We sell supplies to wafer makers, dealers and university laboratories, who often ship or store one wafer at a time.
We need a single wafer carrier box, sold empty, washed and ready to use, that customers can open, close and reuse.

1. It takes one 100 mm wafer to SEMI M1: 100 ± 0.5 mm across, 0.525 mm thick, with a 32.5 mm flat. A silicon one weighs 9.6 g.
2. The polished face may be touched only in its outer 2 mm, and the back only in its outer 5 mm. Closing the box must not drag anything more than 1 mm across either.
3. The wafer stays still in handling knocks of 5 g in any direction, when the box is new and after a year in store. Harder knocks are the outer packing's job.
4. Gloved hands open and shut it without tools, at no more than 0.8 N m if it turns. It must not open below 0.2 N m, and the user must feel that it is shut.
5. It keeps out room dust and sheds no particles or fibres. It need not be airtight.
6. It is stored and shipped at 0 to 55 °C, and rinsed in deionised water, isopropanol or acetone.
7. Ten loaded boxes stand on one another without sliding off, and fit our carton, 125 x 125 x 150 mm inside.
8. An empty box weighs no more than 45 g, for air freight.
9. We expect 200,000 a year. Aim for a works cost of €0.80, washed and bagged, moulds apart.
10. Our works has thermoforming, die cutting, injection moulding, a toolroom with milling and spark erosion, and a clean room for washing and packing. Regular suppliers provide foam, seals, wire and strip springs, sheet metal and turned parts.

The designer's answer:

**What the brief comes down to**

1. **The push on the wafer.** Wafer and holder together weigh about 14 g, so 5 g asks for 0.014 × 9.81 × 5 = 0.69 N. Sideways, friction of 0.3 acts above and below, so the push must be 0.69 / 0.6 = 1.1 N. A plastic spring may lose half its force in a year, so I want at least 2.3 N when new.
2. **The height.** Ten boxes in 150 mm leave 15 mm each. That rules out a deep box.

**Carrying a disc by its edge**

3. **A cone, not a ledge.** A flat ledge must still hold a 99.5 mm wafer that has slid across a 101.2 mm pocket. It would then reach 1.7 mm inward from the wall before it supports anything, and 2 mm is the limit. A shallow cone touches only the lower edge, whatever the diameter.
4. **Five degrees.** The wafer's centre hangs 4.4 mm above the dish. At 10 degrees the floor would lie 4.5 mm deeper, and ten boxes would stand about 176 mm high.
5. **The pocket.** A neck with a 101.2 mm bore rises round the cone. The largest wafer keeps 0.35 mm a side. The flat leaves a 3.3 mm gap for tweezers.

**Pressing without rubbing**

6. **A separate spring.** Fingers moulded into a turning lid would save a piece, but at 48 mm radius a 20 degree turn drags them 17 mm over the wafer. Foam sheds particles. So a loose eight-armed star lies on the wafer, and the lid presses on a raised ring in its middle. The ring's radius is 14.25 mm and the tips bear at 48 mm, so the lid slips on the ring and the tips stay put.
7. **The force.** Free, the ring stands 1.8 mm too high for the shut box. I treat each arm as a cantilever 8 x 1.4 mm, 33.75 mm long from ring to tip. At 1400 MPa, eight give 33.75³ / (8 × 3 × 1400 × 1.83) = 0.63 mm/N. The lid adds an estimated 0.12 mm/N, so the push is 1.8 / 0.75 = 2.4 N. The hub is broader than the strips I assumed, so I expect about 2.6 N.
8. **The stress.** At an arm's root, 0.33 N × 25 mm / 2.6 mm³ = 3 MPa. I keep it low because polypropylene creeps.

**A lid that draws down and clicks**

9. **A short twist.** A hinged box clamps at two places about 110 mm apart, and the rim between them can gape. A snap bead depends on two diameters of about 104 mm, which vary with shrinkage. A full thread usually needs an unscrewing mould, which the cost aim argues against. Four tabs on the neck and four ramps in the lid pull evenly and need a 20 degree turn.
10. **Catching the lid.** The spring holds the open lid about 1.7 mm up. Each ramp's nose then stands at 10.9 mm, and the tab's lead-in begins at 11.3 mm, so the turn catches it.
11. **A hard stop.** The lid's underside lands on the neck's rim. This sets the squeeze, not the user's hand.
12. **The click.** The ramp climbs at 8 degrees, which friction holds. Each tab's heel then passes a crest and drops about 0.1 mm into a notch. Passing it springs the ramp by about 0.145 mm. At an estimated 27 N/mm that is 3.9 N a lock. Friction on ramps and rim gives 0.3 × (15.7 + 13.1) N × 0.052 m = 0.45 N m.
13. **Room for moulding scatter.** Three notches lie 2.6 mm apart along the ramp, each 0.1 mm above the last. A pair 0.1 mm tight or loose shuts one notch sooner or later.

**Dust and the stack**

14. **A labyrinth.** The lid's skirt overlaps the neck. A lip 1.2 mm deep hangs inside the neck with about 0.45 mm of gap. Pushed toward a lock, the lid stops on its ramps after about 0.37 mm, before the lip rubs. Midway between locks the lip can just touch. There is no gasket.
15. **Nesting.** A step 107.6 mm across and 0.8 mm high on the lid enters the next box's 108.2 mm foot. The dish above clears the lid by 1.6 mm, and the lid bows only about 0.3 mm.

**One plastic, three straight moulds**

16. **Polypropylene throughout.** Acetone attacks polystyrene, ABS and polycarbonate. Natural polypropylene withstands all three rinses, is light and needs no filler. The spring is a clear grade, the shells milky.
17. **Injection moulding.** At 200,000 a year it pays for its moulds. Thermoformed trays would be cheaper to tool, but their catch heights vary more than a moulding's.
18. **Walls.** The shells are 1.4 mm thick, the lid's top 1.6 mm. At 2 mm throughout the box would weigh about 37 × 2 / 1.5 = 49 g, over the limit.
19. **Windows instead of slides.** The steel that forms each tab's underside comes up through a window in the base's shoulder. The steel over each ramp comes down through a window in the lid. All eight lie outside the pocket, clear of the wafer's room. Beside each lid window the skirt is only about 0.8 mm thick at the top. This strip twists and is the ramp's spring.

**Making**

- Base: straight-pull mould, gated under the foot so that the dish has no gate mark. Twelve ribs under the floor are 0.8 mm thick, so that the seat does not sink. They widen to 1.8 mm outside the neck for the ejector pins.
- Lid: straight-pull mould, gated in a well in the middle of the top.
- Spring: polished straight-pull mould, parted along the arms. The gate lies in a well 0.8 mm below the ring, so its stub cannot touch the lid.
- Clip the gates, then wash and dry in the clean room. There are no bought parts.

**Assembly**

1. Stand the base on its skirt.
2. Lay in the wafer, face down. This is the customer's step; boxes are packed without it.
3. Lay the spring on it, tips down.
4. Drop on the lid and turn it clockwise until it clicks firmly.
5. Stack in tens.

**Check against the brief**

1. Wafer fit: met, with 0.7 mm of play in diameter for the largest.
2. Contact: met. The face touches only at its edge. With wafer and spring pushed to opposite sides, the tips bear 3.7 mm in from the wafer's edge. Outward creep of the tips as the lid closes, estimated under 0.2 mm, is to be tested.
3. Knocks of 5 g: met when new, by working. Lifting takes 2.6 / (0.014 × 9.81) = 19 g and sliding 11 g. After a year at room temperature sliding may start near 6 g, or 4 g if the plastic is nearer 1000 MPa than 1400, which is to be tested. After weeks at 55 °C perhaps a quarter of the force remains, about 3 g: missed. A spring that has set must be replaced. Before release the arms must be thickened, except at the tips, which have to stay clear of the lid's turning lip, until even the softer plastic pushes with 4 × 1.15 = 4.6 N when new, and a little more for their own weight. Their thickness and the lid's bow have to be worked out, and the force left after warm storage tested.
4. Closing: about 0.45 N m to shut and much the same to open, met for pairs within 0.1 mm of nominal height. A pair 0.2 mm tight needs 0.8 N m or a little more: missed. One more than 0.15 mm loose is held only by the spring's push on the notches, so the 0.2 N m is not assured. Mouldings may spread by 0.1 to 0.3 mm, so the lock height must be tuned in the steel and the spread tested. The feel of the click is to be tested: a fainter one comes first, and a lid left there may open below 0.2 N m. For a nominal pair I get 0.3 × (4.9 + 2.3) N × 0.052 m = 0.11 N m: missed. Before release each ramp must have a single, deeper notch, on a softer strip that takes up the scatter instead. The strip's stiffness has to be worked out with the stronger spring, and the torque to open tested after warm storage, when the strip too has relaxed. The model has neither this change nor the thicker arms of point 3 yet: it still shows the 1.4 mm arms, and three shallow notches on each ramp's stiffer strip.
5. Dust: to be tested. Nothing inside is foam, fibre or metal.
6. Rinses: met by the choice of plastic. Temperature: missed at 55 °C, where the spring relaxes as in point 3. Knocks at 0 °C, where polypropylene turns brittle, are to be tested.
7. Stack: met, 9 × 13 + 13.8 = 130.8 mm high and 111.7 mm across the grip ribs.
8. Mass: met, 37 g.
9. Cost: not costed. Plastic, moulding, washing and bagging must be priced against the €0.80 before release. One plastic, three pieces, no slides and no bought parts serve it.

Two more points are open. The base fills from one side, so the pocket's roundness needs checking on first samples. Natural polypropylene gives no protection from static: it can draw dust when the box is opened, and a discharge can harm a wafer that carries circuits. We must ask the customers whether such wafers will be carried; if so, the plastic must change to a static-dissipative grade that stands the same rinses.

design.py (build123d, millimetres) builds the pieces and their assembly, and ends with product, the parts list, where each made piece names the folder of its shop programs. Its other words: bodies: what moves as one, the first standing still; joints: a tree, each at 0 in the pose drawn; after: joints that move first; holds_by: the pair that keeps a setting, or hand, or load; loose: taken away before the rest moves; flexible: thin and springy; stops: copies that meet at the end of a range; order: each copy with the way it comes from, and how far; show: about six seconds of the product at work; prop: only held or worked on; bends: pressed aside as the other moves; carries: the load of its use; yearly: how many are made in a year; spec: the ratings, loads, sizes and flows of such a product; turn: leaves its place by turning.

FILE: design.py
"""Coin-style carrier for one 100 mm wafer: dished base, spider spring and twist-on lid, drawn shut."""
from math import degrees, radians, sqrt, tan

from build123d import *


# Wafer, SEMI M1
WAFER_D = 100
WAFER_T = 0.525
WAFER_FLAT = 32.5

# Both shells
OUTER_R = 55.5
WALL = 1.4
DRAFT = 1
SHUT_OFF_DRAFT = 3  # steel on steel, in the windows
SHUT_OFF = 0.45  # margin of a window round its tab or ramp
EDGE_R = 0.4
ROOT_R = 0.3
GRIP_R = 0.6
GRIP_PROUD = 0.35

# Base
POCKET_R = 50.6  # wafer pocket 100
SHOULDER_Z = 8.2
RIM_Z = 12.2  # the shut lid lies on it
DISH_SLOPE = 5
RIBS = 12
RIB_W = 0.8  # thinner than the wall, so that the seat does not sink
RIB_END_W = 1.8  # outside the neck, where the ejectors push
RIB_END_R = 52.4
RIB_Z = 4.3

# Lid
LID_Z = 8.5
TOP_T = 1.6
STACK_PITCH = 13
PLAY = 0.3
COVE_R = 1.5  # keeps the wall under the stacking step
LIP_W = 0.8  # dust lip inside the neck
LIP_H = 1.2
LIP_GAP = 0.4  # more than the play, so that nothing rubs in the pocket
LID_GRIPS = 24

# Gate wells in lid and spring, which take the stub of the clipped sprue
WELL_R = 1.2
WELL_H = 0.5
HOLLOW_H = 0.2  # under the lid, over the spring's gate

# Twist lock: tabs on the neck, notched ramps in the lid; arcs in degrees
# The lid lands on the rim first; then the ramps give and click home behind the tabs' heels, at about 0.45 N m
LOCKS = 4
LOCK_AT = 45
TAB_W = 5
TAB_Z = 11.8  # its top
TAB_NOSE = 0.5  # the underside rises to this nose, which catches a lid that the spring holds up
TAB_FOOT = 1.2
TAB_HEEL = 0.6
OVERLAP = 1
WINDOW_ARC = 17
STRIP_T = 0.8  # the skirt beside a window: it twists, and is the ramp's spring
STOP_ARC = 1.2  # length of the end stop
LOCK_Z = 9.5  # where the heel sits in the middle notch
WEDGE = 0.045  # the ramp bears this far into the seated tab
RAMP_SLOPE = 8  # self-locking
RAMP_NOSE = 2.5  # length before the first crest
RAMP_END = 2  # length after the last notch
NOTCHES = (-1, 0, 1)  # detents along the ramp, for tight, nominal and loose mouldings
NOTCH_STEP = 0.1  # each lies this much above the last
NOTCH_H = 0.15  # crest behind the heel
NOTCH_SLOPE = 10  # of the crest's back and of the heel
CREST_R = 2
TAKE_UP_ARC = 3.6  # from the middle notch to the end stop
LOCK_TURN = 20  # clockwise to shut

# Spider spring
ARMS = 8
ARM_W = 8
TIP_R = 49.5
TIP_LAND = 1.5
TIP_CORNER = 1.5
ROOT_FILLET = 4
HUB_R = 23
SPRING_T = 1.4
RING_R = 14.25
RING_W = 2.5
RING_H = 1
CROWN_R = 5.2
CROWN_H = 0.25
PIP_R = 2.2
PIP_EDGE = 0.6
PIP_CLEAR = 0.3  # under the ring; the gate lies in a well in the pip
SQUEEZE = 1.8  # of spring and lid together: about 2.6 N on the wafer's rim
TIP_SINK = 0.4  # the spring is drawn unbent, this much of the squeeze in the wafer and the rest in the lid

# How far lid, spring and wafer are lifted to load the carrier
LID_LIFT, SPRING_LIFT, WAFER_LIFT = 90, 60, 30


def rise(run, angle):
    """Height that a slope gains over a run."""
    return run * tan(radians(angle))


NECK_R = POCKET_R + WALL
SKIRT_R = OUTER_R - WALL
RAMP_R = NECK_R + PLAY
TAB_R = RAMP_R + OVERLAP
TAB_ARC = degrees(TAB_W / TAB_R)
STOP_AT = TAB_ARC / 2 + TAKE_UP_ARC
RAMP_START = STOP_AT - WINDOW_ARC
HEEL_Y = TAB_HEEL - TAB_W / 2
NOTCH_BACK = NOTCH_H / rise(1, NOTCH_SLOPE)
NOTCH_PITCH = NOTCH_BACK + (NOTCH_STEP + NOTCH_H) / rise(1, RAMP_SLOPE)
HEIGHT = RIM_Z + TOP_T
DISH_Z = SHOULDER_Z - rise(POCKET_R, DISH_SLOPE)
SEAT_Z = DISH_Z + rise(WAFER_D / 2, DISH_SLOPE)
SPRING_Z = SEAT_Z + WAFER_T - TIP_SINK
SPRING_H = RIM_Z - SEAT_Z - WAFER_T + SQUEEZE
HUB_Z = SPRING_H - RING_H - SPRING_T


def segment(inner, outer, start, end, root, tip, taper):
    """Part of a ring between two angles, tapering from the height root to the height tip."""
    with BuildPart() as block:
        with BuildSketch(Plane.XZ.rotated((0, 0, start))):
            with Locations(((inner + outer) / 2, (root + tip) / 2)):
                Rectangle(outer - inner, abs(tip - root))
        revolve(axis=Axis.Z, revolution_arc=end - start)
        draft(block.faces().sort_by(Axis.Z)[1:-1], Plane((0, 0, root), z_dir=(0, 0, tip - root)), taper)
    return block.part


def corners(sketch, *points):
    """The corners of a sketch at these points."""
    return [sketch.vertices().sort_by_distance(point)[0] for point in points]


def at_locks():
    """The places of the locks round the neck."""
    return PolarLocations(0, LOCKS, LOCK_AT)


def grip_ribs(count, bottom, top):
    """Half-round ribs up the outside of a skirt."""
    with BuildPart() as ribs:
        with BuildSketch(Plane.XY.offset(bottom)):
            with PolarLocations(OUTER_R + GRIP_PROUD - GRIP_R, count):
                Circle(GRIP_R)
        extrude(amount=top - bottom, taper=DRAFT)
    return ribs.part


def tab_window():
    """The room under a tab, open downward through the shoulder; its roof is the tab's heel, foot and lead-in."""
    floor, seat, nose = SHOULDER_Z - WALL - EDGE_R, LOCK_Z - WEDGE, TAB_Z - TAB_NOSE
    heel, toe = (HEEL_Y, seat), (HEEL_Y + TAB_FOOT, seat + rise(TAB_FOOT, RAMP_SLOPE))
    with BuildPart() as window:
        with BuildSketch(Plane.XY.offset(floor)):
            with Locations(((NECK_R + TAB_R) / 2, 0)):
                Rectangle(TAB_R - NECK_R + 2 * SHUT_OFF, TAB_W + 2 * SHUT_OFF)
        extrude(amount=RIM_Z - floor, taper=SHUT_OFF_DRAFT)
        with BuildSketch(Plane.YZ) as roof:
            Polygon((HEEL_Y - TAB_W, seat + rise(TAB_W, NOTCH_SLOPE)), heel, toe, (TAB_W / 2, nose), (TAB_W, nose),
                    (TAB_W, HEIGHT), (HEEL_Y - TAB_W, HEIGHT), align=None)
            fillet(corners(roof, heel, toe), CREST_R)
        extrude(amount=OUTER_R, mode=Mode.SUBTRACT)
        root = window.edges().filter_by_position(Axis.Z, seat, RIM_Z).filter_by_position(Axis.X, 0, NECK_R)
        fillet(root, ROOT_R)
    return window.part


def ramp_line():
    """The ramp's top as (y, z): its nose, a crest and a notch for each detent, and its end."""
    line = []
    for notch in NOTCHES:
        y, z = HEEL_Y + notch * NOTCH_PITCH, LOCK_Z + notch * NOTCH_STEP
        line += [(y - NOTCH_BACK, z + NOTCH_H), (y, z)]
    nose = (line[0][0] - RAMP_NOSE, line[0][1] - rise(RAMP_NOSE, RAMP_SLOPE))
    return [nose, *line, (y + RAMP_END, z + rise(RAMP_END, RAMP_SLOPE))]


def ramp_window():
    """The room round a ramp, open upward through the lid."""
    stop = STOP_AT + degrees(rise(HEIGHT - TAB_Z, SHUT_OFF_DRAFT) / TAB_R)
    line, lean = ramp_line(), rise(LOCK_Z, SHUT_OFF_DRAFT)
    with BuildPart() as window:
        add(segment(NECK_R, OUTER_R - STRIP_T, RAMP_START, stop, HEIGHT, LID_Z, SHUT_OFF_DRAFT))
        fillet(window.edges().filter_by_position(Axis.Z, LOCK_Z, RIM_Z), EDGE_R)
        with BuildSketch(Plane.YZ) as ramp:
            Polygon((line[0][0] - lean, 0), (line[-1][0] + lean, 0), *line[::-1], align=None)
            fillet(corners(ramp, *line[1:-1:2]), CREST_R)
            fillet(corners(ramp, line[0], line[-1]), EDGE_R)
        extrude(amount=OUTER_R, mode=Mode.SUBTRACT)
        root = window.edges(Select.NEW).filter_by_position(Axis.X, TAB_R + PLAY, OUTER_R)
        fillet(root.filter_by_position(Axis.Z, LID_Z + ROOT_R / 2, RIM_Z), ROOT_R)
    return window.part


def make_base():
    under = SHOULDER_Z - WALL
    lean = rise(RIM_Z - SHOULDER_Z, DRAFT)
    with BuildPart() as base:
        # Dish, neck, shoulder and skirt
        with BuildSketch(Plane.XZ) as section:
            Polygon((0, DISH_Z - WALL), (POCKET_R, under), (SKIRT_R - rise(under, DRAFT), under), (SKIRT_R, 0),
                    (OUTER_R, 0), (OUTER_R - rise(SHOULDER_Z, DRAFT), SHOULDER_Z), (NECK_R, SHOULDER_Z),
                    (NECK_R - lean, RIM_Z), (POCKET_R + lean, RIM_Z), (POCKET_R, SHOULDER_Z), (0, DISH_Z), align=None)
            shoulder = section.vertices().filter_by_position(Axis.Y, under, SHOULDER_Z)
            fillet(shoulder.filter_by_position(Axis.X, POCKET_R, OUTER_R), EDGE_R)
            fillet(section.vertices().group_by(Axis.Y)[-1], EDGE_R)
        revolve(axis=Axis.Z)
        # Ribs, level below, that run out into the dish and widen at the skirt
        with BuildPart(mode=Mode.PRIVATE) as rib:
            for start, width in ((0, RIB_W), (RIB_END_R, RIB_END_W)):
                with BuildSketch(Plane.XY.offset(RIB_Z)):
                    with Locations((start, 0)):
                        Rectangle(OUTER_R - WALL / 2 - start, width, align=(Align.MIN, Align.CENTER))
                extrude(amount=under + WALL / 2 - RIB_Z, taper=-DRAFT)
            split(bisect_by=Plane.XY.offset(DISH_Z - WALL / 2).rotated((0, -DISH_SLOPE, 0)), keep=Keep.BOTTOM)
        with PolarLocations(0, RIBS):
            add(rib.part)
        add(grip_ribs(RIBS, 0, SHOULDER_Z - EDGE_R))
        # Locking tabs, each over its window
        with BuildSketch(Plane.XY.offset(LID_Z)):
            with PolarLocations(TAB_R, LOCKS, LOCK_AT):
                RectangleRounded(TAB_R - NECK_R + WALL / 2, TAB_W, EDGE_R, align=(Align.MAX, Align.CENTER))
        extrude(amount=TAB_Z - LID_Z, taper=DRAFT)
        window = tab_window()
        with at_locks():
            add(window, mode=Mode.SUBTRACT)
    return base.part


def make_lid():
    step_r, lip_r, lean = SKIRT_R - PLAY, POCKET_R - LIP_GAP, rise(LIP_H, DRAFT)
    lip = [(lip_r - LIP_W - lean, RIM_Z), (lip_r - LIP_W, RIM_Z - LIP_H), (lip_r, RIM_Z - LIP_H), (lip_r + lean, RIM_Z)]
    cove = (SKIRT_R - rise(RIM_Z - LID_Z, DRAFT), RIM_Z)
    ledge, step = (OUTER_R - rise(STACK_PITCH - LID_Z, DRAFT), STACK_PITCH), (step_r, STACK_PITCH)
    with BuildPart() as lid:
        # Top with gate well and dust lip, and skirt; the step round the top takes the foot of the next carrier
        with BuildSketch(Plane.XZ) as section:
            Polygon((0, RIM_Z + HOLLOW_H), (PIP_R, RIM_Z + HOLLOW_H), (CROWN_R, RIM_Z), *lip, cove, (SKIRT_R, LID_Z),
                    (OUTER_R, LID_Z), ledge, step, (step_r - rise(HEIGHT - STACK_PITCH, DRAFT), HEIGHT),
                    (WELL_R + WELL_H, HEIGHT), (WELL_R, HEIGHT - WELL_H), (0, HEIGHT - WELL_H), align=None)
            fillet(corners(section, cove), COVE_R)
            fillet(corners(section, ledge), EDGE_R)
            fillet(corners(section, step, *lip), ROOT_R)
        revolve(axis=Axis.Z)
        add(grip_ribs(LID_GRIPS, LID_Z, STACK_PITCH - EDGE_R))
        # A pad at each lock, of which the window leaves the ramp and the end stop
        entry = RAMP_START + degrees(SHUT_OFF / TAB_R)
        pad = segment(RAMP_R, OUTER_R - WALL / 2, entry, STOP_AT + STOP_ARC, RIM_Z, LID_Z, DRAFT)
        window = ramp_window()
        with at_locks():
            add(pad)
            add(window, mode=Mode.SUBTRACT)
    return lid.part


def spring_disc():
    """The spring's section turned all round, before the arms are cut from it."""
    top, pip = HUB_Z + SPRING_T, SPRING_H - PIP_CLEAR
    knee, edge = TIP_R - TIP_LAND, TIP_R + 1
    inner, outer = RING_R - RING_W / 2, RING_R + RING_W / 2
    with BuildPart() as disc:
        with BuildSketch(Plane.XZ):
            with BuildLine():
                Polyline((outer, top), (HUB_R, top), (knee, SPRING_T), (edge, SPRING_T),
                         (edge, 0), (knee, 0), (HUB_R, HUB_Z), (outer, HUB_Z))
                ThreePointArc((outer, HUB_Z), (RING_R, HUB_Z + RING_H / 2), (inner, HUB_Z))
                Polyline((inner, HUB_Z), (CROWN_R, HUB_Z), (PIP_R, HUB_Z + CROWN_H), (0, HUB_Z + CROWN_H), (0, pip - WELL_H),
                         (WELL_R - WELL_H, pip - WELL_H), (WELL_R, pip), (PIP_R - PIP_EDGE, pip))
                TangentArc((PIP_R - PIP_EDGE, pip), (PIP_R, top + CROWN_H), tangent=(1, 0))
                Polyline((PIP_R, top + CROWN_H), (CROWN_R, top), (inner, top))
                ThreePointArc((inner, top), (RING_R, SPRING_H), (outer, top))
            make_face()
        revolve(axis=Axis.Z)
    return disc.part


def make_spring():
    with BuildPart() as spring:
        with BuildSketch() as star:
            with PolarLocations(0, ARMS):
                Rectangle(TIP_R + 1, ARM_W, align=(Align.MIN, Align.CENTER))
            Circle(HUB_R)
            Circle(TIP_R, mode=Mode.INTERSECT)
            fillet([v for v in star.vertices() if Vector(v).length < HUB_R + 1], ROOT_FILLET)
            fillet([v for v in star.vertices() if Vector(v).length > TIP_R - 1], TIP_CORNER)
        extrude(amount=SPRING_H + 1, both=True)
        add(spring_disc(), mode=Mode.INTERSECT)
    return spring.part


def make_wafer():
    """The load, which is not supplied with the carrier."""
    with BuildPart() as wafer:
        Cylinder(WAFER_D / 2, WAFER_T, align=(Align.CENTER, Align.CENTER, Align.MIN))
        split(bisect_by=Plane.XZ.offset(sqrt(WAFER_D**2 - WAFER_FLAT**2) / 2), keep=Keep.BOTTOM)
    return wafer.part


if __name__ == "__main__":
    assembly = Compound(children=[
        Location() * make_base(),  # Base-1
        Location((0, 0, SEAT_Z), (0, 0, 180 / ARMS)) * make_wafer(),  # Wafer-1
        Location((0, 0, SPRING_Z)) * make_spring(),  # Spider spring-1
        Location() * make_lid(),  # Lid-1
    ])

UP = [0, 0, 1]
UNLOCKED = {"lid.turn": LOCK_TURN}
OPEN = {**UNLOCKED, "lid.slide": LID_LIFT}
ACROSS = 2 * (OUTER_R + GRIP_PROUD)
product = {
    "name": "Single wafer carrier, 100 mm",
    "yearly": 200000,
    "pieces": {
        "Base": {"folder": "base", "material": "PP", "finish": "translucent white plastic"},
        "Lid": {"folder": "lid", "material": "PP", "finish": "translucent white plastic"},
        "Spider spring": {"folder": "spider_spring", "material": "PP", "finish": "clear", "flexible": True},
        # The user's own wafer, of polished silicon
        "Wafer": {"bought": "wafer 100 x 0.525, SEMI M1", "material": "silicon", "finish": "chrome", "grams": 9.6, "prop": True},
    },
    "bodies": {"base": ["Base-1"], "wafer": ["Wafer-1"], "spring": ["Spider spring-1"], "lid": ["Lid-1"]},
    "joints": [
        # The ramps clamp the lid onto the rim, with each tab's heel in a notch; it is loose only once unlocked
        {"name": "lid", "type": "turn-slide", "on": "base", "moves": "lid", "at": [0, 0, LOCK_Z], "axis": UP,
         "range": {"turn": [0, LOCK_TURN], "slide": [0, LID_LIFT]}, "after": UNLOCKED, "loose": True,
         "holds_by": ["Lid-1", "Base-1"]},
        {"name": "spring", "type": "slide", "on": "base", "moves": "spring", "at": [0, 0, SPRING_Z], "axis": UP,
         "range": [0, SPRING_LIFT], "after": OPEN, "loose": True},
        {"name": "wafer", "type": "slide", "on": "base", "moves": "wafer", "at": [0, 0, SEAT_Z], "axis": UP,
         "range": [0, WAFER_LIFT], "after": {**OPEN, "spring": SPRING_LIFT}, "loose": True},
    ],
    # The next slope ends the turn, a notch sooner or later as the mouldings vary; the end stops back it up
    "stops": [{"joint": "lid.turn", "at": 0, "between": ["Lid-1", "Base-1"]}],
    "bends": [["Spider spring-1", "Lid-1"], ["Spider spring-1", "Wafer-1"]],
    "order": [
        {"put": ["Base-1"]},
        {"put": ["Wafer-1"], "from": UP, "travel": WAFER_LIFT},
        {"put": ["Spider spring-1"], "from": UP, "travel": SPRING_LIFT},
        {"put": ["Lid-1"], "from": UP, "travel": LID_LIFT, "turn": {"at": [0, 0, 0], "axis": UP, "angle": LOCK_TURN}},
    ],
    "show": [
        {"move": UNLOCKED, "seconds": 0.7},
        {"move": {"lid.slide": LID_LIFT}, "seconds": 0.8},
        {"move": {"spring": SPRING_LIFT, "wafer": WAFER_LIFT}, "seconds": 1.2},
        {"move": {"wafer": 0}, "seconds": 0.9},
        {"move": {"spring": 0}, "seconds": 0.9},
        {"move": {"lid.slide": 0}, "seconds": 0.8},
        {"move": {"lid.turn": 0}, "seconds": 0.7},
    ],
    "carries": [{"on": ["Lid-1"], "newtons": 4}],  # nine full carriers stacked on it
    "spec": {
        "size": [ACROSS, ACROSS, HEIGHT],
        "grams": 46,  # 37 without the wafer
        "mates": [["Base-1", "wafer pocket 100", [0, 0, SEAT_Z], UP]],
        "wafer": WAFER_D,
        "wetted": ["Base-1", "Spider spring-1", "Lid-1"],
        "meets": ["deionised water", "isopropanol"],
        "range_c": [0, 55],
        "loads": [{"joint": "lid.turn", "newton_metres": 0.8}],
    },
}
